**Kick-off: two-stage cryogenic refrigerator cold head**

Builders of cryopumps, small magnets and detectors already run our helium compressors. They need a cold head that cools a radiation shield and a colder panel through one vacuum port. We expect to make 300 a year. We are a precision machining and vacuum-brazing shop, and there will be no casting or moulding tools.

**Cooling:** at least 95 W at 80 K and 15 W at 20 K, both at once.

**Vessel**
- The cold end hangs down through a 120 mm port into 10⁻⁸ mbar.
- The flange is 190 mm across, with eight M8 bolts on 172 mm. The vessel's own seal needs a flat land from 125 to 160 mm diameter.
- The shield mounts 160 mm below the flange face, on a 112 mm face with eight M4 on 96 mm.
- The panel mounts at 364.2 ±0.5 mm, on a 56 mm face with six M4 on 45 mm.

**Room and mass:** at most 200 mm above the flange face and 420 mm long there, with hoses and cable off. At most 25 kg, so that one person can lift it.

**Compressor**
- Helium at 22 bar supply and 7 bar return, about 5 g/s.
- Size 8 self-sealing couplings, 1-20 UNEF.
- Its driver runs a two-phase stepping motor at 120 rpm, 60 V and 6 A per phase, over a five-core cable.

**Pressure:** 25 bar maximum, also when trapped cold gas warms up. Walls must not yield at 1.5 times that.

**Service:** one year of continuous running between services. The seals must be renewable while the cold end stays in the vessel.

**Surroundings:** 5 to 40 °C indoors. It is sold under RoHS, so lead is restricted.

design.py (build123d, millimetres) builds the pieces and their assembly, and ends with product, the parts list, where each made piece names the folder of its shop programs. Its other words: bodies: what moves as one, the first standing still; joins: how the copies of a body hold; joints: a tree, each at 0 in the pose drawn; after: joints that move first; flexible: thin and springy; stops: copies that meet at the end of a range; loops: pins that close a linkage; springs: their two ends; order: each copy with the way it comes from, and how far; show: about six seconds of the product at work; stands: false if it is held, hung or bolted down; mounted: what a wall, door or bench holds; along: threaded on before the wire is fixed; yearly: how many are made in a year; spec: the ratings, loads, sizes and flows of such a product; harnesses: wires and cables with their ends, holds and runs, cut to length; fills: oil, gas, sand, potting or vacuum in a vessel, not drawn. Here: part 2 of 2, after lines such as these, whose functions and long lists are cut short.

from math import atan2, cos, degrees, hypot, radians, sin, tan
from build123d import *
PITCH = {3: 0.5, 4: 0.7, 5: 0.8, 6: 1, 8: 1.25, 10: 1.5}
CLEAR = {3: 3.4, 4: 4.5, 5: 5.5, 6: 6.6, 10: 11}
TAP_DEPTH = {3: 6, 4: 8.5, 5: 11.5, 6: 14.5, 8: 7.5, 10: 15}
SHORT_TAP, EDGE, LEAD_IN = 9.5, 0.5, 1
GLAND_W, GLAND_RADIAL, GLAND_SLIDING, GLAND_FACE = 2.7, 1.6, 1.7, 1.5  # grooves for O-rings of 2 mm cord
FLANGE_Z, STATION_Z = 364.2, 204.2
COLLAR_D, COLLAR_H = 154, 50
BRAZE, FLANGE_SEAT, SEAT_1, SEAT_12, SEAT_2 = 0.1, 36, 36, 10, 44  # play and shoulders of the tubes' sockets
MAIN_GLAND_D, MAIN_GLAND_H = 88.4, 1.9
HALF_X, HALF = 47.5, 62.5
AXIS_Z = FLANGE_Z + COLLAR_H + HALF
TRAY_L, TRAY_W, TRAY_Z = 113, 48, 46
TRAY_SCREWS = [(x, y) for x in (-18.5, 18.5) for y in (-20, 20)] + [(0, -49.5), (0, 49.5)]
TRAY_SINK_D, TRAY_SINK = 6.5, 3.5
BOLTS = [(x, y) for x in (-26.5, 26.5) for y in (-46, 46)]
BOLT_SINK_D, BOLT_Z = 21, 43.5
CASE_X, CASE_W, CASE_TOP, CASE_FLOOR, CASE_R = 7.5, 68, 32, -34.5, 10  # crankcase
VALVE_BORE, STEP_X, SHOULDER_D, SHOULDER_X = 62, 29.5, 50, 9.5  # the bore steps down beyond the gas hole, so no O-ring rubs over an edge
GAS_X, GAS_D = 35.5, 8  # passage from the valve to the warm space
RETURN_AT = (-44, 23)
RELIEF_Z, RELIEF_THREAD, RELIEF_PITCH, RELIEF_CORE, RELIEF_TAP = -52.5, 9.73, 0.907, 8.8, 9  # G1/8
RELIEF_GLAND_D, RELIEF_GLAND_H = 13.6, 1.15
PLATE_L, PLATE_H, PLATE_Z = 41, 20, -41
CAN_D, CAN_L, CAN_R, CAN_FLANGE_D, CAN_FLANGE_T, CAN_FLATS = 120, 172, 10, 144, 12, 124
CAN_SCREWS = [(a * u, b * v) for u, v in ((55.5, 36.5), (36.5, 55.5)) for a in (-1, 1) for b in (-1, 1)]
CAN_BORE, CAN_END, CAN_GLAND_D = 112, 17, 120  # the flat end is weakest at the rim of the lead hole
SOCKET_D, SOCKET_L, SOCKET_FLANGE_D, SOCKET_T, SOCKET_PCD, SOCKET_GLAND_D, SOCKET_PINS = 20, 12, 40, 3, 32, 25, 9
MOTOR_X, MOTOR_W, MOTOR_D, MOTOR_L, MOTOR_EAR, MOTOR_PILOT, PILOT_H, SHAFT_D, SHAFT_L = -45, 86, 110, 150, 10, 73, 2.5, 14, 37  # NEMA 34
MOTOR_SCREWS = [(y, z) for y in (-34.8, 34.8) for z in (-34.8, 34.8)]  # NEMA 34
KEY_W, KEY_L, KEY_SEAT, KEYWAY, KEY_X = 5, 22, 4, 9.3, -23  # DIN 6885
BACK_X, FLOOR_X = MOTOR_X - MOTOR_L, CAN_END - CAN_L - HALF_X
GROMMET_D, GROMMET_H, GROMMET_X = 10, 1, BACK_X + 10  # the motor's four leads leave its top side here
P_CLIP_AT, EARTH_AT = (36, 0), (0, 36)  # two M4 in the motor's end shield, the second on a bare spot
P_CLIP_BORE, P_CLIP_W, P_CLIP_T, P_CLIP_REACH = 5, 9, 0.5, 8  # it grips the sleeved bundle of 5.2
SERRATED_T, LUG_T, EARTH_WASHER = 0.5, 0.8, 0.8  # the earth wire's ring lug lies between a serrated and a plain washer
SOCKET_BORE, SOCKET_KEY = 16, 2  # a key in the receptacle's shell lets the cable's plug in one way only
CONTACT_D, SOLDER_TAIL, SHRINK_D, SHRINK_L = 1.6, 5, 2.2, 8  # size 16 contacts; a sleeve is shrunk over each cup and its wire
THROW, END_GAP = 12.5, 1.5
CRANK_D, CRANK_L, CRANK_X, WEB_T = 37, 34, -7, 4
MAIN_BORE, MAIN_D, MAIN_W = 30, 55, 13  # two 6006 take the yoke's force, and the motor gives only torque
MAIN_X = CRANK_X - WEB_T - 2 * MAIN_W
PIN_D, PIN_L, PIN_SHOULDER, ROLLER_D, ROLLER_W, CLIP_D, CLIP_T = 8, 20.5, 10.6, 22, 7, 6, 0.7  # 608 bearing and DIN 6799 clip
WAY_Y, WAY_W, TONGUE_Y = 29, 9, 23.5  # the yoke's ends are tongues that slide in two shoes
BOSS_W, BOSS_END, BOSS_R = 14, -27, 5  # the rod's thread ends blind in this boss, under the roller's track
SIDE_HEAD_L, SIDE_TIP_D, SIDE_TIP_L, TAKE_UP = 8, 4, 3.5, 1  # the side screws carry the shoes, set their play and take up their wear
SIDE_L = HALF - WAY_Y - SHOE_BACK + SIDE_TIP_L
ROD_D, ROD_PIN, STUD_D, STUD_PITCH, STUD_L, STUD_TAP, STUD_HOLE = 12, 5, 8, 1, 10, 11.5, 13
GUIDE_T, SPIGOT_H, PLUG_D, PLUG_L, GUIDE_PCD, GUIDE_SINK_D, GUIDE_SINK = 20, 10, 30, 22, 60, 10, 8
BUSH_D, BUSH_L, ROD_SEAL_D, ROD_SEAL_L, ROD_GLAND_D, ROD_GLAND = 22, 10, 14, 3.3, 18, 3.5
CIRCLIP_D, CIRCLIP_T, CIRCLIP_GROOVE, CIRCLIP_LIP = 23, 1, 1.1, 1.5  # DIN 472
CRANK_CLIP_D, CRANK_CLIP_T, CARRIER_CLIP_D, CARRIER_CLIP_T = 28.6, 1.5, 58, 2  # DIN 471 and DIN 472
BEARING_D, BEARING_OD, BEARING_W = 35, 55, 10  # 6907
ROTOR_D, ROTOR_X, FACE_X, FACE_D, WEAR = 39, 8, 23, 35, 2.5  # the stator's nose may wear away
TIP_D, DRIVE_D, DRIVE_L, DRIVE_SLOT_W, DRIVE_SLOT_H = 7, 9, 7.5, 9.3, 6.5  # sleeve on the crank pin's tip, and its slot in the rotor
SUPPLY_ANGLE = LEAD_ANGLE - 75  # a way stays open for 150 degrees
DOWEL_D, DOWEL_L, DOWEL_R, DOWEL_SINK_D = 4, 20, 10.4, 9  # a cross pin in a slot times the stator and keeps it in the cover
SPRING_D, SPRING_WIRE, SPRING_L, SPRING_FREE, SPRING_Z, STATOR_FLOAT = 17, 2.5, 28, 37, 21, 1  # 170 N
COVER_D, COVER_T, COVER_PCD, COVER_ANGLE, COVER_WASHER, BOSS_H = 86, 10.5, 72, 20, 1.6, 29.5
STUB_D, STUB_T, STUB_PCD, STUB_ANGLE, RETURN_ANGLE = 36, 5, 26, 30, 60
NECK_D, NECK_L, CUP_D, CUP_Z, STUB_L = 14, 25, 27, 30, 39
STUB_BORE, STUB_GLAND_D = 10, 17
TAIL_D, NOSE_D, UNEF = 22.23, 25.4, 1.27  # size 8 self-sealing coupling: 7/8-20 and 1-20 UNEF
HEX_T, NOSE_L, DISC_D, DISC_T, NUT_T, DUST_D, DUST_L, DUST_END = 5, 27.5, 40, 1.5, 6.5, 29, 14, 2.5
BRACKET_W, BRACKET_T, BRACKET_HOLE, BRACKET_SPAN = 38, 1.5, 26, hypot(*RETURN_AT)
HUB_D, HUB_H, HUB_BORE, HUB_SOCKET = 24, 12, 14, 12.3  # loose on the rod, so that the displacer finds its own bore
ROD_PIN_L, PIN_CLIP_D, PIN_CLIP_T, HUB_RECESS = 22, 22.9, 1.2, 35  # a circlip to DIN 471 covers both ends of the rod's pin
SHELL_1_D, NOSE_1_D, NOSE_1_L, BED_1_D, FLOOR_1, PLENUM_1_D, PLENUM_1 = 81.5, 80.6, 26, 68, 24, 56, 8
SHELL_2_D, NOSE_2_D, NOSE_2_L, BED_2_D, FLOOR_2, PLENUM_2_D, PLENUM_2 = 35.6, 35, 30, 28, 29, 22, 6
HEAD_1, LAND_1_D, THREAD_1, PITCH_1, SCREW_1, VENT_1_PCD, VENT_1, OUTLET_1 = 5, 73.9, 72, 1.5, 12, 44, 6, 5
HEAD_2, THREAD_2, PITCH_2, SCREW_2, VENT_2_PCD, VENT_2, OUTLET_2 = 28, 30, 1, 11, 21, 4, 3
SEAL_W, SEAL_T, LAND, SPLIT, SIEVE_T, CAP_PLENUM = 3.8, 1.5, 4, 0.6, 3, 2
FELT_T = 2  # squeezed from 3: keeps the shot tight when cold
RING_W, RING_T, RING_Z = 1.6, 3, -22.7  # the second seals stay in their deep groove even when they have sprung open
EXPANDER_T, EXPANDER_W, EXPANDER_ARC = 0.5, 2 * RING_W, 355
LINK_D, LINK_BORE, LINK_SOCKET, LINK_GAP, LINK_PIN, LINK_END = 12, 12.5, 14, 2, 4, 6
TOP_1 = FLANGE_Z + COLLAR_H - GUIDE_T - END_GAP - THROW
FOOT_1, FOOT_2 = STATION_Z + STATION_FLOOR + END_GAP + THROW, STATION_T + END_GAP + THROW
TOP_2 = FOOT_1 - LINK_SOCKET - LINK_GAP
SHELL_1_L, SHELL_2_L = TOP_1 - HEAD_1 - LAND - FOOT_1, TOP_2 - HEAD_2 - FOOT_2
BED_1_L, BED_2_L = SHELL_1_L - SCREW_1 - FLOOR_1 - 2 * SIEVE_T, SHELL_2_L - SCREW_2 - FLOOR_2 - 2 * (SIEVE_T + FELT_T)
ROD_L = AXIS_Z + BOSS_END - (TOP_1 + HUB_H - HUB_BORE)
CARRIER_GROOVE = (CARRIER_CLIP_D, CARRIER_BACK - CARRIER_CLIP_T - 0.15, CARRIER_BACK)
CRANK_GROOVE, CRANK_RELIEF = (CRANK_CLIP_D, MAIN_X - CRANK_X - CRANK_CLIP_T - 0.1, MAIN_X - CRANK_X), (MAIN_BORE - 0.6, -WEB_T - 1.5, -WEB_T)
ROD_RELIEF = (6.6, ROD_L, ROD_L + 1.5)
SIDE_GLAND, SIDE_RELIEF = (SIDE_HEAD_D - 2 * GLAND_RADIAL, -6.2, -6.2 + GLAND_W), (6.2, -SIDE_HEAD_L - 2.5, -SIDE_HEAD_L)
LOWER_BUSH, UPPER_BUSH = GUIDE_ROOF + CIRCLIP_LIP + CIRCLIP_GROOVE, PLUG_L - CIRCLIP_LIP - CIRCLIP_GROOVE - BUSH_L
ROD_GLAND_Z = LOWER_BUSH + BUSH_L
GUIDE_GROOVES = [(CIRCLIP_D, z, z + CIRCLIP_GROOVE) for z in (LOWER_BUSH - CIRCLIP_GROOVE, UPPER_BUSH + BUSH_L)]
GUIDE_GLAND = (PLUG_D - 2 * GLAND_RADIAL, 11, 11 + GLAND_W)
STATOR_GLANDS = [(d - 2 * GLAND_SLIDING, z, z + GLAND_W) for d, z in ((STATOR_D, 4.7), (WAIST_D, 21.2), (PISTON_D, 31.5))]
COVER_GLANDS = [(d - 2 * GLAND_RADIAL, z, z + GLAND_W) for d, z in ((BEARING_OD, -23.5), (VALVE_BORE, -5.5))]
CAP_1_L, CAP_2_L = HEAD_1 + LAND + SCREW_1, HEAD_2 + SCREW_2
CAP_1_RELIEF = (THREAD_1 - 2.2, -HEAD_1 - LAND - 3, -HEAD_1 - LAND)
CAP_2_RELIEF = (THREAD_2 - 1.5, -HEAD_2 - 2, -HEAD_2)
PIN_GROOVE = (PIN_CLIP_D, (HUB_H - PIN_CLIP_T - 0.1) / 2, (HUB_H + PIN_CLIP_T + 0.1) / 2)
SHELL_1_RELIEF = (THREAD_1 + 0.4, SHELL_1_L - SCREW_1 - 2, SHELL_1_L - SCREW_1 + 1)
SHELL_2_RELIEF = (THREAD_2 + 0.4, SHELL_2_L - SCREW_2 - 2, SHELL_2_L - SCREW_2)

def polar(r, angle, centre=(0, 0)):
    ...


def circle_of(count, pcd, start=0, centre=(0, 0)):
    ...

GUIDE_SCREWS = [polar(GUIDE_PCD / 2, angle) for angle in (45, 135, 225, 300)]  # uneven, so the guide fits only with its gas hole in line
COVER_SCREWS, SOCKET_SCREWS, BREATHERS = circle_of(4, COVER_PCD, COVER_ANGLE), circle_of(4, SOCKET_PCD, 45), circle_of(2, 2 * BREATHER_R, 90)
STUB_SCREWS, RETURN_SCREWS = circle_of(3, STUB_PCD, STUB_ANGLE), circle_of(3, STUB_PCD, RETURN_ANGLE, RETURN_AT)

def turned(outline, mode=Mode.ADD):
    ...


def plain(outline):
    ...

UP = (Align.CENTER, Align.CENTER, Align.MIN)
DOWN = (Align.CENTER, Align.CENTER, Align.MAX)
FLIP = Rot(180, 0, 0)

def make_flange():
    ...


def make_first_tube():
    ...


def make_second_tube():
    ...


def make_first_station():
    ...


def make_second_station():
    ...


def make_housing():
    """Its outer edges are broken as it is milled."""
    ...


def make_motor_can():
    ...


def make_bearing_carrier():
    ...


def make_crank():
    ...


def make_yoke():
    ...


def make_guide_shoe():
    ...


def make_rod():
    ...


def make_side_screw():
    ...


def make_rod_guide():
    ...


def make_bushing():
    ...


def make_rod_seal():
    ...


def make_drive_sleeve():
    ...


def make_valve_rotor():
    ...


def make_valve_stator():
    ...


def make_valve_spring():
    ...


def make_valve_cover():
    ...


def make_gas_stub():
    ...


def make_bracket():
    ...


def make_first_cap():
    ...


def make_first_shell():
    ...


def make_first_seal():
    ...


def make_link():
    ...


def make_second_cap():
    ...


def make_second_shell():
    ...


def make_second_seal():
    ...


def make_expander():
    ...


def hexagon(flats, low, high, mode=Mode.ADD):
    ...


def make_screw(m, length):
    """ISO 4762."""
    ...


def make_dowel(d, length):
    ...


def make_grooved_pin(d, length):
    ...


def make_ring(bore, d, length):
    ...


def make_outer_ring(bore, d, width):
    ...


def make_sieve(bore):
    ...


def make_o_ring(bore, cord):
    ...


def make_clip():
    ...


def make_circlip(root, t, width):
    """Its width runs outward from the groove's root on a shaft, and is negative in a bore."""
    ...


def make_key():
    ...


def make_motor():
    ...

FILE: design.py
def make_motor_shaft():
    with BuildPart() as shaft:
        turned([(0, 10.1 - MOTOR_L), (SHAFT_D - 0.01, 10.1 - MOTOR_L), (SHAFT_D - 0.01, SHAFT_L, EDGE), (0, SHAFT_L)])
        with Locations((-KEY_SEAT, 0, KEY_X - MOTOR_X)):
            add(make_key(), mode=Mode.SUBTRACT)
    return shaft.part


def make_receptacle():
    with BuildPart() as receptacle:
        turned([(0, 0), (SOCKET_FLANGE_D, 0), (SOCKET_FLANGE_D, SOCKET_T, EDGE), (SOCKET_D, SOCKET_T), (SOCKET_D, SOCKET_L, EDGE), (SOCKET_BORE, SOCKET_L), (SOCKET_BORE, SOCKET_T), (0, SOCKET_T)])
        with Locations((SOCKET_BORE / 2, 0)):
            Box(SOCKET_KEY, SOCKET_KEY, SOCKET_L, align=UP)
        with Locations(SOCKET_SCREWS):
            Hole(CLEAR[3] / 2)
        with Locations(Plane.XY.offset(-SOLDER_TAIL)), Locations(circle_of(5, SOCKET_PINS)):
            Cylinder(CONTACT_D / 2, SOLDER_TAIL + SOCKET_L - 2, align=UP)
    return receptacle.part


def make_p_clip():
    eye, t = (-P_CLIP_REACH, P_CLIP_BORE / 2 + P_CLIP_T), P_CLIP_T
    with BuildPart() as clip:
        with BuildSketch(Plane.XZ):
            with Locations(eye):
                Circle(P_CLIP_BORE / 2 + t)
            with Locations((-P_CLIP_REACH, 0)):
                Rectangle(P_CLIP_REACH + P_CLIP_W / 2, 2 * t, align=Align.MIN)
            with Locations(eye):
                Circle(P_CLIP_BORE / 2, mode=Mode.SUBTRACT)
        extrude(amount=P_CLIP_W / 2, both=True)
        fillet(clip.edges().filter_by(Axis.Z).group_by(Axis.X)[-1], P_CLIP_W / 3)
        Hole(CLEAR[4] / 2)
    return clip.part


def make_nut(bore, flats, height):
    corners = flats / cos(radians(30))
    with BuildPart() as nut:
        turned([(bore, 0), (flats, 0), (corners + 1, 1), (corners + 1, height - 1), (flats, height), (bore, height)])
        hexagon(flats - 0.02, 0, height, Mode.INTERSECT)
    return nut.part


def make_coupling():
    tail = CUP_Z - STUB_L
    with BuildPart() as coupling:
        hexagon(28.6, 0, HEX_T)
        turned([(0, tail), (TAIL_D, tail, 0.8), (TAIL_D, 0), (NOSE_D, 0), (NOSE_D, HEX_T + NOSE_L, 0.8), (0, HEX_T + NOSE_L)])
        Hole(STUB_BORE / 2)
    return coupling.part


def make_dust_cap():
    with BuildPart() as cap:
        for row in range(7):  # diamond knurl
            with BuildSketch(Plane.XY.offset(DUST_END - DUST_L + 2 * row)):
                Polygon(*[polar(DUST_D / 2 - 0.4 * ((k + row) % 2), 6 * k) for k in range(60)], align=None)
        loft(ruled=True)
        turned([(0, 0), (DUST_D - 1, 0), (DUST_D - 1, DUST_END, 1), (0, DUST_END)])
        Cylinder(NOSE_D / 2, DUST_L, align=DOWN, mode=Mode.SUBTRACT)
    return cap.part


def make_relief_valve():
    with BuildPart() as valve:
        hexagon(14, 1.5, 7)
        turned([(5, -7), (RELIEF_THREAD, -7, EDGE), (RELIEF_THREAD, 0), (16, 0), (16, 1.5), (13.5, 1.5), (13.5, 10.5), (10, 10.5), (10, 16), (0, 16), (0, 0), (5, 0)])
    return valve.part


def make_relief_cap():
    return plain([(10, 0), (13.5, 0), (13.5, 10, 1), (3, 10), (3, 5.5), (10, 5.5)])


def make_plate():
    with BuildPart() as plate:
        with BuildSketch():
            RectangleRounded(PLATE_L, PLATE_H, 1.5)
        extrude(amount=0.6)
    return plate.part


def on_axis(x, y=0, z=0):
    """A place along the motor's axis, its own z pointing toward the couplings."""
    return Location(Plane.YZ.offset(x)) * Pos(y, AXIS_Z + z)


def upright(z, x=0, y=0):
    """A place along the cylinder's axis."""
    return Pos(x, y, z)


def middle(groove):
    return Pos(0, 0, (groove[1] + groove[2]) / 2)


def named(name, count):
    return [f"{name}-{k + 1}" for k in range(count)]


if __name__ == "__main__":
    collar = FLANGE_Z + COLLAR_H
    can = on_axis(-HALF_X) * FLIP
    can_end, motor = can * Pos(0, 0, CAN_L), on_axis(MOTOR_X)
    p_clip, earth = (on_axis(BACK_X, *p) * FLIP for p in (P_CLIP_AT, EARTH_AT))
    cover = on_axis(HALF_X)
    stubs = [on_axis(HALF_X + BOSS_H), on_axis(HALF_X, *RETURN_AT) * Rot(0, 0, RETURN_ANGLE - STUB_ANGLE)]
    couplings = [stub * Pos(0, 0, STUB_L) for stub in stubs]
    sides = [Location(Plane((0, s * HALF, AXIS_Z), x_dir=(0, 0, 1), z_dir=(0, s, 0))) for s in (-1, 1)]
    rod_gland = collar + ROD_GLAND_Z + ROD_GLAND / 2
    seal_1, seal_2 = TOP_1 - HEAD_1 - LAND / 2, TOP_2 + RING_Z
    bed_1, bed_2 = FOOT_1 + FLOOR_1 + SIEVE_T, FOOT_2 + FLOOR_2 + SIEVE_T + FELT_T
    mains = [on_axis(MAIN_X + k * MAIN_W) for k in range(2)]
    assembly = Compound(children=[
        upright(FLANGE_Z) * make_flange(),  # Flange-1
        upright(STATION_Z + SEAT_1) * make_first_tube(),  # First tube-1
        upright(STATION_Z) * make_first_station(),  # First station-1
        upright(SEAT_2) * make_second_tube(),  # Second tube-1
        upright(0) * make_second_station(),  # Second station-1
        upright(AXIS_Z) * make_housing(),  # Housing-1
        upright(collar - MAIN_GLAND_H / 2) * make_o_ring(83, 2.5),  # Cylinder O-ring-1
        *[upright(AXIS_Z + BOLT_Z, *p) * make_ring(10.5, 20, 2) for p in BOLTS],  # Housing washer
        *[upright(AXIS_Z + BOLT_Z + 2, *p) * make_screw(10, 120) for p in BOLTS],  # Housing screw
        *[upright(AXIS_Z + TRAY_Z - TRAY_SINK, *p) * make_screw(3, 5) for p in TRAY_SCREWS],  # Top screw
        sides[0] * Pos(PLATE_Z, 0) * Rot(0, 0, 90) * make_plate(),  # Name plate-1
        can * make_motor_can(),  # Motor can-1
        on_axis(GLAND_FACE / 2 - HALF_X) * make_o_ring(116, 2),  # Can O-ring-1
        *[can * Pos(*p, CAN_FLANGE_T) * make_screw(6, 20) for p in CAN_SCREWS],  # Can screw
        can_end * make_receptacle(),  # Receptacle-1
        *[can_end * Pos(*p) * FLIP * make_ring(CONTACT_D, SHRINK_D, SHRINK_L) for p in circle_of(5, SOCKET_PINS)],  # Cup sleeve
        can_end * Pos(0, 0, -GLAND_FACE / 2) * make_o_ring(21, 2),  # Receptacle O-ring-1
        *[can_end * Pos(*p, SOCKET_T) * make_screw(3, 8) for p in SOCKET_SCREWS],  # Receptacle screw
        motor * make_motor(),  # Motor-1
        motor * make_motor_shaft(),  # Motor shaft-1
        *[motor * FLIP * Pos(*p, MOTOR_EAR) * make_screw(5, 25) for p in MOTOR_SCREWS],  # Motor screw
        p_clip * make_p_clip(),  # Lead clip-1
        p_clip * Pos(0, 0, 2 * P_CLIP_T) * make_screw(4, 8),  # Lead clip screw-1
        earth * make_ring(4.3, 8, SERRATED_T),  # Serrated washer-1

        earth * Pos(0, 0, SERRATED_T + LUG_T) * make_ring(4.3, 9, EARTH_WASHER),  # Earth washer-1
        earth * Pos(0, 0, SERRATED_T + LUG_T + EARTH_WASHER) * make_screw(4, 8),  # Earth screw-1
        on_axis(KEY_X, -KEY_SEAT) * make_key(),  # Key-1
        motor * make_bearing_carrier(),  # Bearing carrier-1
        *[place * make_ring(MAIN_BORE, 38, MAIN_W) for place in mains],  # Main bearing inner ring
        *[place * make_outer_ring(38.1, MAIN_D, MAIN_W) for place in mains],  # Main bearing outer ring
        motor * middle(CARRIER_GROOVE) * make_circlip(CARRIER_CLIP_D, CARRIER_CLIP_T, -5),  # Carrier circlip-1
        on_axis(CRANK_X) * make_crank(),  # Crank-1
        on_axis(CRANK_X) * middle(CRANK_GROOVE) * make_circlip(CRANK_CLIP_D, CRANK_CLIP_T, 3.5),  # Crank circlip-1
        on_axis(-ROLLER_W / 2, THROW) * make_ring(PIN_D, 12.5, ROLLER_W),  # Crank bearing inner ring-1
        on_axis(-ROLLER_W / 2, THROW) * make_outer_ring(12.6, ROLLER_D, ROLLER_W),  # Crank bearing outer ring-1
        on_axis(ROLLER_W / 2 + 0.05, THROW) * make_clip(),  # Clip-1
        on_axis(CRANK_X + PIN_L - DRIVE_L, THROW) * make_drive_sleeve(),  # Drive sleeve-1
        on_axis(0) * make_yoke(),  # Yoke-1
        *[side * Pos(0, 0, WAY_Y - HALF) * make_guide_shoe() for side in sides],  # Guide shoe
        *[side * make_side_screw() for side in sides],  # Side screw
        *[side * middle(SIDE_GLAND) * make_o_ring(8.5, 2) for side in sides],  # Side O-ring
        upright(TOP_1 + HUB_H - HUB_BORE) * make_rod(),  # Rod-1
        upright(collar) * make_rod_guide(),  # Rod guide-1
        upright(collar) * middle(GUIDE_GLAND) * make_o_ring(26.5, 2),  # Guide O-ring-1
        *[upright(collar - GUIDE_T + GUIDE_SINK, *p) * FLIP * make_screw(5, 20) for p in GUIDE_SCREWS],  # Guide screw
        *[upright(collar + z) * make_bushing() for z in (LOWER_BUSH, UPPER_BUSH)],  # Bushing
        *[upright(collar) * middle(g) * make_circlip(CIRCLIP_D, CIRCLIP_T, -2.5) for g in GUIDE_GROOVES],  # Circlip
        upright(rod_gland - ROD_SEAL_L / 2) * make_rod_seal(),  # Rod seal-1
        upright(rod_gland) * make_o_ring(13.5, 2.5),  # Rod O-ring-1
        on_axis(SHOULDER_X) * make_ring(BEARING_D, 41, BEARING_W),  # Valve bearing inner ring-1
        on_axis(SHOULDER_X) * make_outer_ring(41.1, BEARING_OD, BEARING_W),  # Valve bearing outer ring-1
        on_axis(ROTOR_X) * make_valve_rotor(),  # Valve rotor-1
        on_axis(FACE_X) * make_valve_stator(),  # Valve stator-1
        on_axis(FACE_X) * middle(STATOR_GLANDS[0]) * make_o_ring(32.5, 2),  # Stator O-ring-1
        on_axis(FACE_X) * middle(STATOR_GLANDS[1]) * make_o_ring(31.5, 2),  # Waist O-ring-1
        on_axis(FACE_X) * middle(STATOR_GLANDS[2]) * make_o_ring(25.5, 2),  # Piston O-ring-1
        on_axis(FACE_X + SPRING_Z) * make_valve_spring(),  # Valve spring-1
        upright(AXIS_Z + DOWEL_R, GAS_X) * make_dowel(DOWEL_D, DOWEL_L),  # Stator pin-1
        cover * make_valve_cover(),  # Valve cover-1
        cover * middle(COVER_GLANDS[0]) * make_o_ring(51.5, 2),  # Spigot O-ring-1
        cover * middle(COVER_GLANDS[1]) * make_o_ring(58.5, 2),  # Cover O-ring-1
        *[cover * Pos(*p, COVER_T) * make_ring(6.4, 12, COVER_WASHER) for p in COVER_SCREWS],  # Cover washer
        *[cover * Pos(*p, COVER_T + COVER_WASHER) * make_screw(6, 25) for p in COVER_SCREWS],  # Cover screw
        *[stub * make_gas_stub() for stub in stubs],  # Gas stub
        *[stub * Pos(0, 0, z) * make_o_ring(13, 2) for stub in stubs for z in (GLAND_FACE / 2, CUP_Z - GLAND_FACE / 2)],  # Stub O-ring
        *[stub * Pos(*p, STUB_T) * make_screw(4, 12) for stub in stubs for p in STUB_SCREWS],  # Stub screw
        *[place * make_coupling() for place in couplings],  # Coupling
        *[place * Pos(0, 0, HEX_T) * make_ring(BRACKET_HOLE, DISC_D, DISC_T) for place in couplings],  # Coupling washer
        couplings[0] * Pos(0, 0, HEX_T + DISC_T) * Rot(0, 0, degrees(atan2(RETURN_AT[1], RETURN_AT[0]))) * make_bracket(),  # Bracket-1
        *[place * Pos(0, 0, HEX_T + DISC_T + BRACKET_T) * make_nut(NOSE_D, 30, NUT_T) for place in couplings],  # Coupling nut
        *[place * Pos(0, 0, HEX_T + NOSE_L) * make_dust_cap() for place in couplings],  # Dust cap
        on_axis(HALF_X, 0, RELIEF_Z) * make_relief_valve(),  # Relief valve-1
        on_axis(HALF_X + 10.5, 0, RELIEF_Z) * make_relief_cap(),  # Relief valve bonnet-1
        on_axis(HALF_X - RELIEF_GLAND_H / 2, 0, RELIEF_Z) * make_o_ring(10, 1.5),  # Relief O-ring-1
        upright(TOP_1) * make_first_cap(),  # First cap-1
        upright(TOP_1 + HUB_H / 2, -ROD_PIN_L / 2) * Rot(0, 90, 0) * make_dowel(ROD_PIN, ROD_PIN_L),  # Rod pin-1
        upright(TOP_1) * middle(PIN_GROOVE) * Rot(0, 0, 90) * make_circlip(PIN_CLIP_D, PIN_CLIP_T, 3),  # Pin circlip-1
        upright(seal_1 - SEAL_W / 2) * make_first_seal(),  # First seal-1
        upright(seal_1) * make_o_ring(73.5, 3),  # Seal O-ring-1
        upright(FOOT_1) * make_first_shell(),  # First shell-1
        *[upright(z) * make_sieve(BED_1_D) for z in (bed_1 - SIEVE_T, bed_1 + BED_1_L)],  # First sieve
        upright(bed_1) * make_ring(0, BED_1_D, BED_1_L),  # Screen stack-1
        upright(TOP_2 - LINK_SOCKET / 2) * make_link(),  # Link-1
        upright(FOOT_1 - LINK_SOCKET / 2, 0, HUB_D / 2) * Rot(90, 0, 0) * make_grooved_pin(LINK_PIN, HUB_D),  # Upper link pin-1
        upright(TOP_2 - LINK_SOCKET / 2, -16) * Rot(0, 90, 0) * make_grooved_pin(LINK_PIN, 32),  # Lower link pin-1
        upright(TOP_2) * make_second_cap(),  # Second cap-1
        *[upright(z) * Rot(0, 0, angle) * make_second_seal() for z, angle in ((seal_2, 90), (seal_2 - RING_W, -90))],  # Second seal
        upright(seal_2 - EXPANDER_W / 2) * make_expander(),  # Expander spring-1
        upright(FOOT_2) * make_second_shell(),  # Second shell-1
        *[upright(z) * make_sieve(BED_2_D) for z in (bed_2 - FELT_T - SIEVE_T, bed_2 + BED_2_L + FELT_T)],  # Second sieve
        *[upright(z) * make_ring(0, BED_2_D, FELT_T) for z in (bed_2 - FELT_T, bed_2 + BED_2_L)],  # Felt pad
        upright(bed_2) * make_ring(0, BED_2_D, BED_2_L),  # Shot bed-1
    ])


def made(name, material, finish, **more):
    return {name: {"folder": name.lower().replace(" ", "_"), "material": material, "finish": finish, **more}}


def thread(male, d, pitch, start, end):
    return {"male": male, "d": d, "pitch": pitch, "from": [0, 0, start], "to": [0, 0, end]}


def put(copies, way=None, travel=40, **more):
    return {"put": [copies] if isinstance(copies, str) else copies, **({"from": way, "travel": travel} if way else {}), **more}


def in_gap(r, angle, x=(BACK_X + FLOOR_X) / 2):
    """A point behind the motor, at a radius and an angle about its axis."""
    return [x, *polar(r, angle, (0, AXIS_Z))]


ALU, INOX, COPPER, PHENOLIC = "aluminium 6061-T6", "stainless steel 304L", "copper OFHC", "phenolic laminate"
MOTOR = "two-phase stepping motor NEMA 34 x 150, corners to 110, 60 V 6 A 180 W, 13 N m holding and 10.5 N m at 120 rpm, with four PTFE leads and two M4 in its end shield"
RELIEF = "helium relief valve G1/8, 25 bar"
PX, NX, PY, NY, PZ, NZ = [1, 0, 0], [-1, 0, 0], [0, 1, 0], [0, -1, 0], [0, 0, 1], [0, 0, -1]
SUPPLY_OPEN, RETURN_OPEN = -90 - SUPPLY_ANGLE, 90 - SUPPLY_ANGLE
WARM_SPACE = [GAS_X, 0, TOP_1 + THROW + END_GAP + 5]
SUPPLY_MOUTH, RETURN_MOUTH = [HALF_X + BOSS_H + STUB_L + 25, 0, AXIS_Z], [HALF_X + STUB_L + 25, RETURN_AT[0], AXIS_Z + RETURN_AT[1]]
SUPPLY_STUB, RETURN_STUB = ([put(f"Stub O-ring-{2 * n + 1}", PX), put(f"Gas stub-{n + 1}", PX),
                             *[put(f"Stub screw-{3 * n + k + 1}", path=[[12.5, 0, 0], [0, *polar(5, start + 120 * k)], [50, 0, 0]]) for k in range(3)]]
                            for n, start in enumerate((STUB_ANGLE, RETURN_ANGLE)))
WIRE, PHASE_AMPS = "AWG18 PTFE", 6
PHASES = [("A+", "black"), ("A-", "green"), ("B+", "red"), ("B-", "blue")]  # on pins 1 to 4; driver and fuse are in the compressor
SOLDER_X = FLOOR_X - CAN_END + SOLDER_TAIL
SOLDER_CUPS = {str(k + 1): in_gap(SOCKET_PINS / 2, -72 * k, SOLDER_X) for k in range(5)}
EYE = [BACK_X - P_CLIP_T - P_CLIP_BORE / 2, P_CLIP_AT[0] - P_CLIP_REACH, AXIS_Z]
ARCH = [in_gap(51, 86, BACK_X + 4), in_gap(44, 65)]  # over the motor's edge, low enough for the can to pass
LOOP = [in_gap(r, -45 * k) for k, r in enumerate((28, 27, 24), 1)]  # lets the receptacle come 70 out of the can to be soldered

product = {
    "name": "Two-stage cryogenic refrigerator cold head",
    "yearly": 300,
    "pieces": {
        **made("Flange", INOX, "stainless steel"),
        **made("First tube", INOX, "stainless steel"),
        **made("Second tube", INOX, "stainless steel"),
        **made("First station", COPPER, "copper"),
        **made("Second station", COPPER, "copper"),
        **made("Housing", ALU, "aluminium"),
        **made("Motor can", ALU, "aluminium"),
        **made("Bearing carrier", ALU, "aluminium"),
        **made("Crank", "stainless steel 17-4PH", "stainless steel"),  # the bar is bought aged, H1025
        **made("Yoke", "stainless steel 440C", "stainless steel", threads=[{"male": False, "d": STUD_D, "pitch": STUD_PITCH, "from": [0, BOSS_END, 0], "to": [0, BOSS_END + STUD_TAP, 0]}]),
        **made("Rod", "stainless steel 440C", "stainless steel", threads=[thread(True, STUD_D, STUD_PITCH, ROD_L + STUD_L, ROD_RELIEF[2])]),
        **made("Side screw", "nickel silver", "nickel silver", threads=[thread(True, 8, PITCH[8], SIDE_TIP_L - SIDE_L, SIDE_RELIEF[1])]),
        **made("Guide shoe", "PEEK", "#b9a98c plastic"),
        **made("Rod guide", ALU, "aluminium"),
        **made("Bushing", "PEEK", "#b9a98c plastic"),  # all PEEK is the bearing grade, filled with carbon and PTFE
        **made("Rod seal", "PTFE", "#4a4038 plastic", flexible=True),  # all PTFE is a filled seal grade
        **made("Drive sleeve", "PEEK", "#b9a98c plastic"),
        **made("Valve rotor", "stainless steel 440C", "stainless steel"),
        **made("Valve stator", "PEEK", "#b9a98c plastic"),
        **made("Valve spring", "stainless steel 304", "stainless steel"),
        **made("Valve cover", ALU, "aluminium"),
        **made("Gas stub", INOX, "stainless steel"),
        **made("Bracket", "stainless steel 304", "stainless steel"),
        **made("First cap", ALU, "aluminium", threads=[thread(True, THREAD_1, PITCH_1, -CAP_1_L, CAP_1_RELIEF[1])]),
        **made("First shell", PHENOLIC, "#9a6a32 plastic", threads=[thread(False, THREAD_1, PITCH_1, SHELL_1_L, SHELL_1_RELIEF[2])]),
        **made("First seal", "PTFE", "#4a4038 plastic", flexible=True),
        **made("Link", ALU, "aluminium"),
        **made("Second cap", PHENOLIC, "#9a6a32 plastic", threads=[thread(True, THREAD_2, PITCH_2, -CAP_2_L, CAP_2_RELIEF[1])]),
        **made("Second shell", PHENOLIC, "#9a6a32 plastic", threads=[thread(False, THREAD_2, PITCH_2, SHELL_2_L, SHELL_2_RELIEF[2])]),
        **made("Second seal", "PTFE", "#4a4038 plastic", flexible=True),
        **made("Expander spring", "stainless spring steel 301", "stainless steel", flexible=True),
        "Motor": {"bought": MOTOR, "finish": "black paint", "material": "steel", "grams": 5000,
                  "threads": [{"male": False, "d": 4, "pitch": PITCH[4], "from": [*p, -MOTOR_L], "to": [*p, TAP_DEPTH[4] - MOTOR_L]} for p in (P_CLIP_AT, EARTH_AT)]},
        "Motor shaft": {"bought": MOTOR, "finish": "steel", "material": "steel", "grams": 200},
        "Receptacle": {"bought": "glass-sealed 5-pin flange receptacle, keyed, with solder cups, 250 V 10 A", "finish": "dark grey paint", "material": "stainless steel 304", "grams": 40},
        "Lead clip": {"bought": "P-clip DIN 3016, 5 x 9, for M4", "finish": "stainless steel", "material": "stainless steel 304", "grams": 1.5},
        "Serrated washer": {"bought": "serrated lock washer DIN 6798 A 4.3", "finish": "stainless steel", "material": "stainless spring steel 301", "grams": 0.1},
        "Cup sleeve": {"bought": "heat-shrink sleeve 3.2/1.6 x 8", "finish": "black plastic", "material": "PVDF", "grams": 0.03, "flexible": True},
        "Key": {"bought": "parallel key DIN 6885 A 5x5x22", "finish": "steel", "material": "steel C45", "grams": 4},
        **{f"Valve bearing {ring} ring": {"bought": "ball bearing 6907, 35 x 55 x 10", "finish": "steel", "material": "bearing steel 100Cr6", "grams": grams}
           for ring, grams in (("inner", 28), ("outer", 47))},
        "Coupling": {"bought": "self-sealing helium coupling size 8, male half", "finish": "zinc steel", "material": "steel", "grams": 110,
                     "threads": [thread(True, TAIL_D, UNEF, CUP_Z - STUB_L, 0), thread(True, NOSE_D, UNEF, HEX_T + NOSE_L, HEX_T)]},
        "Coupling washer": {"bought": "washer 26 x 40 x 1.5", "finish": "zinc steel", "material": "steel", "grams": 8},
        "Coupling nut": {"bought": "jam nut 1-20 UNEF", "finish": "zinc steel", "material": "steel", "grams": 14, "threads": [thread(False, NOSE_D, UNEF, 0, NUT_T)]},
        "Dust cap": {"bought": "dust cap for coupling size 8", "finish": "zinc steel", "material": "steel", "grams": 25, "threads": [thread(False, NOSE_D, UNEF, DUST_END - DUST_L, 0)]},
        "Relief valve": {"bought": RELIEF, "finish": "brass", "material": "brass", "grams": 18, "threads": [thread(True, RELIEF_THREAD, RELIEF_PITCH, -7, 0), thread(True, 10, 1, 16, 10.5)]},
        "Relief valve bonnet": {"bought": RELIEF, "finish": "copper", "material": "copper", "grams": 8, "threads": [thread(False, 10, 1, 0, 5.5)]},
        "First sieve": {"bought": "porous sintered bronze filter disc 68 x 3", "finish": "bronze", "material": "sintered bronze", "grams": 55},
        "Second sieve": {"bought": "porous sintered bronze filter disc 28 x 3", "finish": "bronze", "material": "sintered bronze", "grams": 9},
        "Screen stack": {"bought": "regenerator screens, 700 discs of 150-mesh bronze, porous", "finish": "bronze", "material": "phosphor bronze", "grams": 950},
        "Shot bed": {"bought": "regenerator bismuth shot 0.3 mm, porous", "finish": "grey metal", "material": "bismuth", "grams": 435},
        "Felt pad": {"bought": "wool felt filter disc 28 x 3, porous", "finish": "white felt", "material": "felt", "grams": 0.5},
        **{name: {"bought": kind, "finish": "stainless steel", "material": "stainless spring steel 301", "grams": grams, "flexible": True} for name, kind, grams in (
            ("Circlip", "internal circlip DIN 472 22x1", 1.1), ("Carrier circlip", "internal circlip DIN 472 55x2", 8.3),
            ("Crank circlip", "external circlip DIN 471 30x1.5", 3.3), ("Pin circlip", "external circlip DIN 471 24x1.2", 1.8))},
        **{name: {"bought": f"grooved pin ISO 8745 {size}", "finish": "stainless steel", "material": "stainless steel 303", "grams": grams}
           for name, size, grams in (("Upper link pin", "4x24", 2.4), ("Lower link pin", "4x32", 3.2))},
        "Name plate": {"bought": "self-adhesive plate 41 x 20", "finish": "black plastic", "material": "PET", "grams": 1},
        "Can screw": {"bought": "ISO4762 M6x20", "finish": "stainless steel", "material": "stainless steel 316"},  # class A4-80, tightened to 9 N m
        **{name: {"bought": size, "finish": "stainless steel"} for name, size in {
            "Housing screw": "ISO4762 M10x120", "Housing washer": "ISO7089 M10", "Top screw": "ISO4762 M3x5", "Receptacle screw": "ISO4762 M3x8",
            "Motor screw": "ISO4762 M5x25", "Guide screw": "ISO4762 M5x20", "Cover screw": "ISO4762 M6x25", "Cover washer": "ISO7089 M6", "Stub screw": "ISO4762 M4x12",
            "Lead clip screw": "ISO4762 M4x8", "Earth screw": "ISO4762 M4x8", "Earth washer": "ISO7089 M4",
            "Clip": "DIN6799 6", "Stator pin": "ISO2338 4x20", "Rod pin": "ISO2338 5x22", "Crank bearing inner ring": "BEARING 608",
            "Crank bearing outer ring": "BEARING 608", "Main bearing inner ring": "BEARING 6006", "Main bearing outer ring": "BEARING 6006"}.items()},
        **{f"{name} O-ring": {"bought": f"ORING {size}", "material": "rubber NBR"} for name, size in {
            "Cylinder": "83x2.5", "Can": "116x2", "Receptacle": "21x2", "Side": "8.5x2", "Guide": "26.5x2", "Rod": "13.5x2.5", "Stator": "32.5x2", "Waist": "31.5x2",
            "Piston": "25.5x2", "Spigot": "51.5x2", "Cover": "58.5x2", "Stub": "13x2", "Relief": "10x1.5", "Seal": "73.5x3"}.items()},
    },
    "bodies": {
        "frame": ["Flange-1"],
        "crank": ["Motor shaft-1", "Key-1", "Crank-1", *named("Main bearing inner ring", 2), "Crank circlip-1", "Crank bearing inner ring-1", "Clip-1", "Drive sleeve-1"],
        "valve": ["Valve rotor-1", "Valve bearing inner ring-1"],
        "stator": ["Valve stator-1", "Stator O-ring-1", "Waist O-ring-1", "Piston O-ring-1"],
        "roller": ["Crank bearing outer ring-1"],
        "displacers": ["Yoke-1", "Rod-1", "Rod pin-1", "Pin circlip-1", "First cap-1", "First seal-1", "Seal O-ring-1", "First shell-1", *named("First sieve", 2), "Screen stack-1",
                       "Link-1", "Upper link pin-1", "Lower link pin-1", "Second cap-1", *named("Second seal", 2), "Expander spring-1", "Second shell-1",
                       *named("Second sieve", 2), *named("Felt pad", 2), "Shot bed-1"],  # the link swings a little on its pins
    },
    "joins": [
        ["First tube-1", "Flange-1", "braze"], ["First tube-1", "First station-1", "braze"],  # in a vacuum furnace, in one run
        ["Second tube-1", "First station-1", "braze"], ["Second tube-1", "Second station-1", "braze"],
        *[[copy, "Crank-1", "press"] for copy in named("Main bearing inner ring", 2)],
        ["Crank bearing inner ring-1", "Crank-1", "press"], ["Valve bearing inner ring-1", "Valve rotor-1", "press"],
        ["Drive sleeve-1", "Crank-1", "press"], ["Upper link pin-1", "First shell-1", "press"], ["Lower link pin-1", "Second cap-1", "press"],
        ["Rod-1", "Yoke-1", "glue"], ["Coupling-1", "Gas stub-1", "glue"], ["Coupling-2", "Gas stub-2", "glue"],  # threadlocker
        *[[copy, "Housing-1", "glue"] for copy in (*named("Side screw", 2), *named("Guide screw", 4), *named("Motor screw", 4))],  # threadlocker
        ["Lead clip screw-1", "Motor-1", "glue"],  # threadlocker
        ["First cap-1", "First shell-1", "glue"], ["Second cap-1", "Second shell-1", "glue"],  # epoxy locks and seals these threads
        ["Name plate-1", "Housing-1", "glue"],
    ],
    "joints": [
        {"name": "crank", "type": "hinge", "on": "frame", "moves": "crank", "at": [MAIN_X + MAIN_W, 0, AXIS_Z], "axis": PX},
        {"name": "roller", "type": "hinge", "on": "crank", "moves": "roller", "at": [0, THROW, AXIS_Z], "axis": PX},
        {"name": "valve", "type": "hinge", "on": "frame", "moves": "valve", "at": [SHOULDER_X + BEARING_W / 2, 0, AXIS_Z], "axis": PX},
        {"name": "float", "type": "slide", "on": "frame", "moves": "stator", "at": [GAS_X, 0, AXIS_Z], "axis": PX, "range": [0, STATOR_FLOAT]},  # it also follows its own wear forward
        {"name": "stroke", "type": "slide", "on": "frame", "moves": "displacers", "at": [0, 0, AXIS_Z + CASE_FLOOR], "axis": PZ, "range": [-THROW, THROW]},
    ],
    "stops": [{"joint": "float", "at": 0, "between": ["Valve stator-1", "Valve rotor-1"]}, {"joint": "float", "at": STATOR_FLOAT, "between": ["Valve stator-1", "Valve cover-1"]}],
    "springs": [{"copy": "Valve spring-1", "from": ["stator", [FACE_X + SPRING_Z, 0, AXIS_Z]], "to": ["frame", [FACE_X + SPRING_Z + SPRING_L, 0, AXIS_Z]]}],
    "loops": [{"between": ["displacers", "roller"], "type": "slot", "at": [0, THROW, AXIS_Z], "axis": PX, "along": PY},
              {"between": ["valve", "crank"], "type": "slot", "at": [ROTOR_X + 3, THROW, AXIS_Z], "axis": PX, "along": PY}],
    "harnesses": [{
        "name": "Motor", "after": "Serrated washer-1",
        "ends": {"motor": {"on": "Motor-1", "by": "lead", "at": in_gap(MOTOR_W / 2 + GROMMET_H, 90, GROMMET_X), "out": PZ, "row": PY},
                 "earth": {"on": "Serrated washer-1", "by": "ring M4", "at": [BACK_X - SERRATED_T, EARTH_AT[0], AXIS_Z + EARTH_AT[1]], "out": PY, "row": NX},
                 "receptacle": {"on": "Receptacle-1", "by": "solder", "at": [SOLDER_X, 0, AXIS_Z], "out": PX, "pins": SOLDER_CUPS}},  # lead-free; the flux is washed off
        "holds": {"fork": {"at": [*EYE[:2], AXIS_Z + 14], "along": NZ},
                  "clip": {"by": "Lead clip-1", "at": EYE, "along": NZ, "after": "Lead clip screw-1"},
                  "sleeve end": {"at": in_gap(19, 180), "along": [0, *polar(1, 65)]}},
        "runs": [{"via": ["motor", 61, *ARCH, "fork", 14, "clip", 82, *LOOP, "sleeve end"], "cover": "grey braid"},  # ECTFE, which takes up no water
                 ["earth", 31, "fork"], ["sleeve end", 40, in_gap(10, 120), "receptacle"]],
        "wires": [*[[net, f"motor.{pin}", f"receptacle.{pin}", f"{WIRE} {colour}", PHASE_AMPS] for pin, (net, colour) in enumerate(PHASES, 1)],
                  ["PE", "earth.1", "receptacle.5", f"{WIRE} green-yellow"]]}],
    "order": [
        {"group": "cylinder", "steps": [put("Flange-1"), put("First tube-1", NZ), put("First station-1", NZ), put("Second tube-1", NZ), put("Second station-1", NZ)]},
        {"group": "first cap", "steps": [put("First cap-1"), put("Seal O-ring-1", NZ), put("First seal-1", NZ), put("Pin circlip-1", PZ)]},
        {"group": "second cap", "steps": [put("Second cap-1"), put("Expander spring-1", in_place="opened"), put("Second seal-1", NZ), put("Second seal-2", NZ)]},
        {"group": "second displacer", "steps": [put("Second shell-1"), put("Second sieve-1", PZ, 160), put("Felt pad-1", PZ, 160), put("Shot bed-1", PZ, 160),  # the shot is poured and tamped
                                                put("Felt pad-2", PZ), put("Second sieve-2", PZ), put("@second cap", PZ)]},
        {"group": "displacers", "steps": [put("First shell-1"), put("First sieve-1", PZ, 130), put("Screen stack-1", PZ, 130), put("First sieve-2", PZ), put("@first cap", PZ),
                                          put("Link-1", NZ), put("Upper link pin-1", NY, 60), put("@second displacer", NZ), put("Lower link pin-1", PX, 60)]},
        {"group": "guide", "steps": [put("Rod guide-1"), put("Rod O-ring-1", NZ), put("Rod seal-1", NZ), put("Bushing-1", NZ), put("Circlip-1", NZ),
                                     put("Bushing-2", PZ), put("Circlip-2", PZ), put("Guide O-ring-1", PZ)]},
        {"group": "crank", "steps": [put("Crank-1"), *[put([f"Main bearing inner ring-{n}", f"Main bearing outer ring-{n}"], NX) for n in (2, 1)], put("Crank circlip-1", NX),
                                     put(["Crank bearing inner ring-1", "Crank bearing outer ring-1"], PX), put("Clip-1", NY, 60), put("Drive sleeve-1", PX)]},
        {"group": "carrier", "steps": [put("Bearing carrier-1"), put("@crank", NX, 70), put("Carrier circlip-1", NX)]},
        {"group": "motor", "steps": [put(["Motor-1", "Motor shaft-1"]), put("Key-1", NY, 60),
                                     put("Serrated washer-1", NX), put("Earth washer-1", NX), put("Earth screw-1", NX), put("Lead clip-1", NX), put("Lead clip screw-1", NX)]},
        {"group": "receptacle", "steps": [put("Receptacle-1"), put(named("Cup sleeve", 5), PX)]},  # the sleeves wait on the leads until these are soldered
        {"group": "yoke", "steps": [put("Yoke-1"), put("Guide shoe-1", NY), put("Guide shoe-2", PY)]},
        {"group": "rotor", "steps": [put("Valve rotor-1"), put(["Valve bearing inner ring-1", "Valve bearing outer ring-1"], NX)]},
        {"group": "stator", "steps": [put("Valve stator-1"), put("Stator O-ring-1", NX), put("Waist O-ring-1", PX), put("Piston O-ring-1", PX)]},
        {"group": "cover", "steps": [put("Valve cover-1"), put("Valve spring-1", NX, 60), put("@stator", NX, 50), put("Stator pin-1", PZ), put("Cover O-ring-1", NX), put("Spigot O-ring-1", NX)]},
        *[{"group": f"side screw {n}", "steps": [put(f"Side screw-{n}"), put(f"Side O-ring-{n}", way)]} for n, way in ((1, NY), (2, PY))],
        {"group": "drive", "steps": [
            put("Housing-1"), put("@guide", NZ), put(named("Guide screw", 4), NZ), put("@yoke", NX, 70),
            put("@side screw 1", NY), put("@side screw 2", PY), put("Rod-1", NZ, 100),
            put("@carrier", NX, 80), put("@motor", NX, 60), put(named("Motor screw", 4), NX, 160), put("Can O-ring-1", NX, 160),
            put("Motor can-1", NX, 160), put(named("Can screw", 8), NX, 180),  # a cord draws the leads out through the can's end as it goes on
            put("Receptacle O-ring-1", NX), put("@receptacle", NX), put(named("Receptacle screw", 4), NX),  # soldered outside; half a turn of the receptacle lays the loop
            *RETURN_STUB, put("Relief O-ring-1", PX), put(["Relief valve-1", "Relief valve bonnet-1"], PX), put("@rotor", PX, 90), put("@cover", PX, 70),
            put(named("Cover washer", 4), PX), put(named("Cover screw", 4), PX),
            *SUPPLY_STUB, put(["Stub O-ring-2", "Stub O-ring-4"], PX),
            put(named("Coupling", 2), PX), put(named("Coupling washer", 2), PX, 70), put("Bracket-1", PX, 70), put(named("Coupling nut", 2), PX, 70), put(named("Dust cap", 2), PX, 70),
            put(named("Top screw", 6), PZ), put("Name plate-1", NY), put("@displacers", NZ),
            put("Rod pin-1", PX, 60, aside={"Pin circlip-1": [0, 0, -4]})]},
        put("@cylinder"), put("Cylinder O-ring-1", PZ), put("@drive", PZ, 400), put(named("Housing washer", 4), PZ), put(named("Housing screw", 4), PZ, 140),
    ],
    "show": [{"move": {"crank": 1440, "roller": -1440}, "seconds": 6, "steady": True}],
    "fills": [{"in": "Motor can-1", "of": "helium gas", "litres": 0.5}],  # helium fills crankcase and cylinder too, at 15 bar
    "stands": False,
    "mounted": ["Flange-1"],

    "spec": {
        "mates": [["Flange-1", "PCD 172"], ["First station-1", "PCD 96"], ["Second station-1", "PCD 45"], ["Coupling-1", "1-20 UNEF"], ["Coupling-2", "1-20 UNEF"]],
        "vacuum": ["Flange-1", "First tube-1", "First station-1", "Second tube-1", "Second station-1"], "mbar": 1e-8, "meets": ["helium"],
        "bar": 25, "range_c": [-265, 40], "rpm": 120, "volts": 60, "watts": 180, "grams": 22000,
        "work": [{"drive": "crank", "by": "motor", "out": "stroke", "travel": 2 * THROW, "newtons": 500, "rated": 10500}],  # with the guides' friction and 1.5 N m for the valve, the peak is 8.3 N m
        "loads": [{"in": copy, "bar": 25} for copy in ("First tube-1", "Second tube-1", "Motor can-1", "Housing-1")],
        "flows": [{"of": "helium", "bar": 22, "in": SUPPLY_MOUTH, "out": WARM_SPACE, "open": {"crank": SUPPLY_OPEN}, "shut": {"crank": RETURN_OPEN}, "bore": 5},
                  {"of": "helium", "bar": 7, "in": WARM_SPACE, "out": RETURN_MOUTH, "open": {"crank": RETURN_OPEN}, "shut": {"crank": SUPPLY_OPEN}, "bore": 5}],  # both go on through the porous beds
    },
}
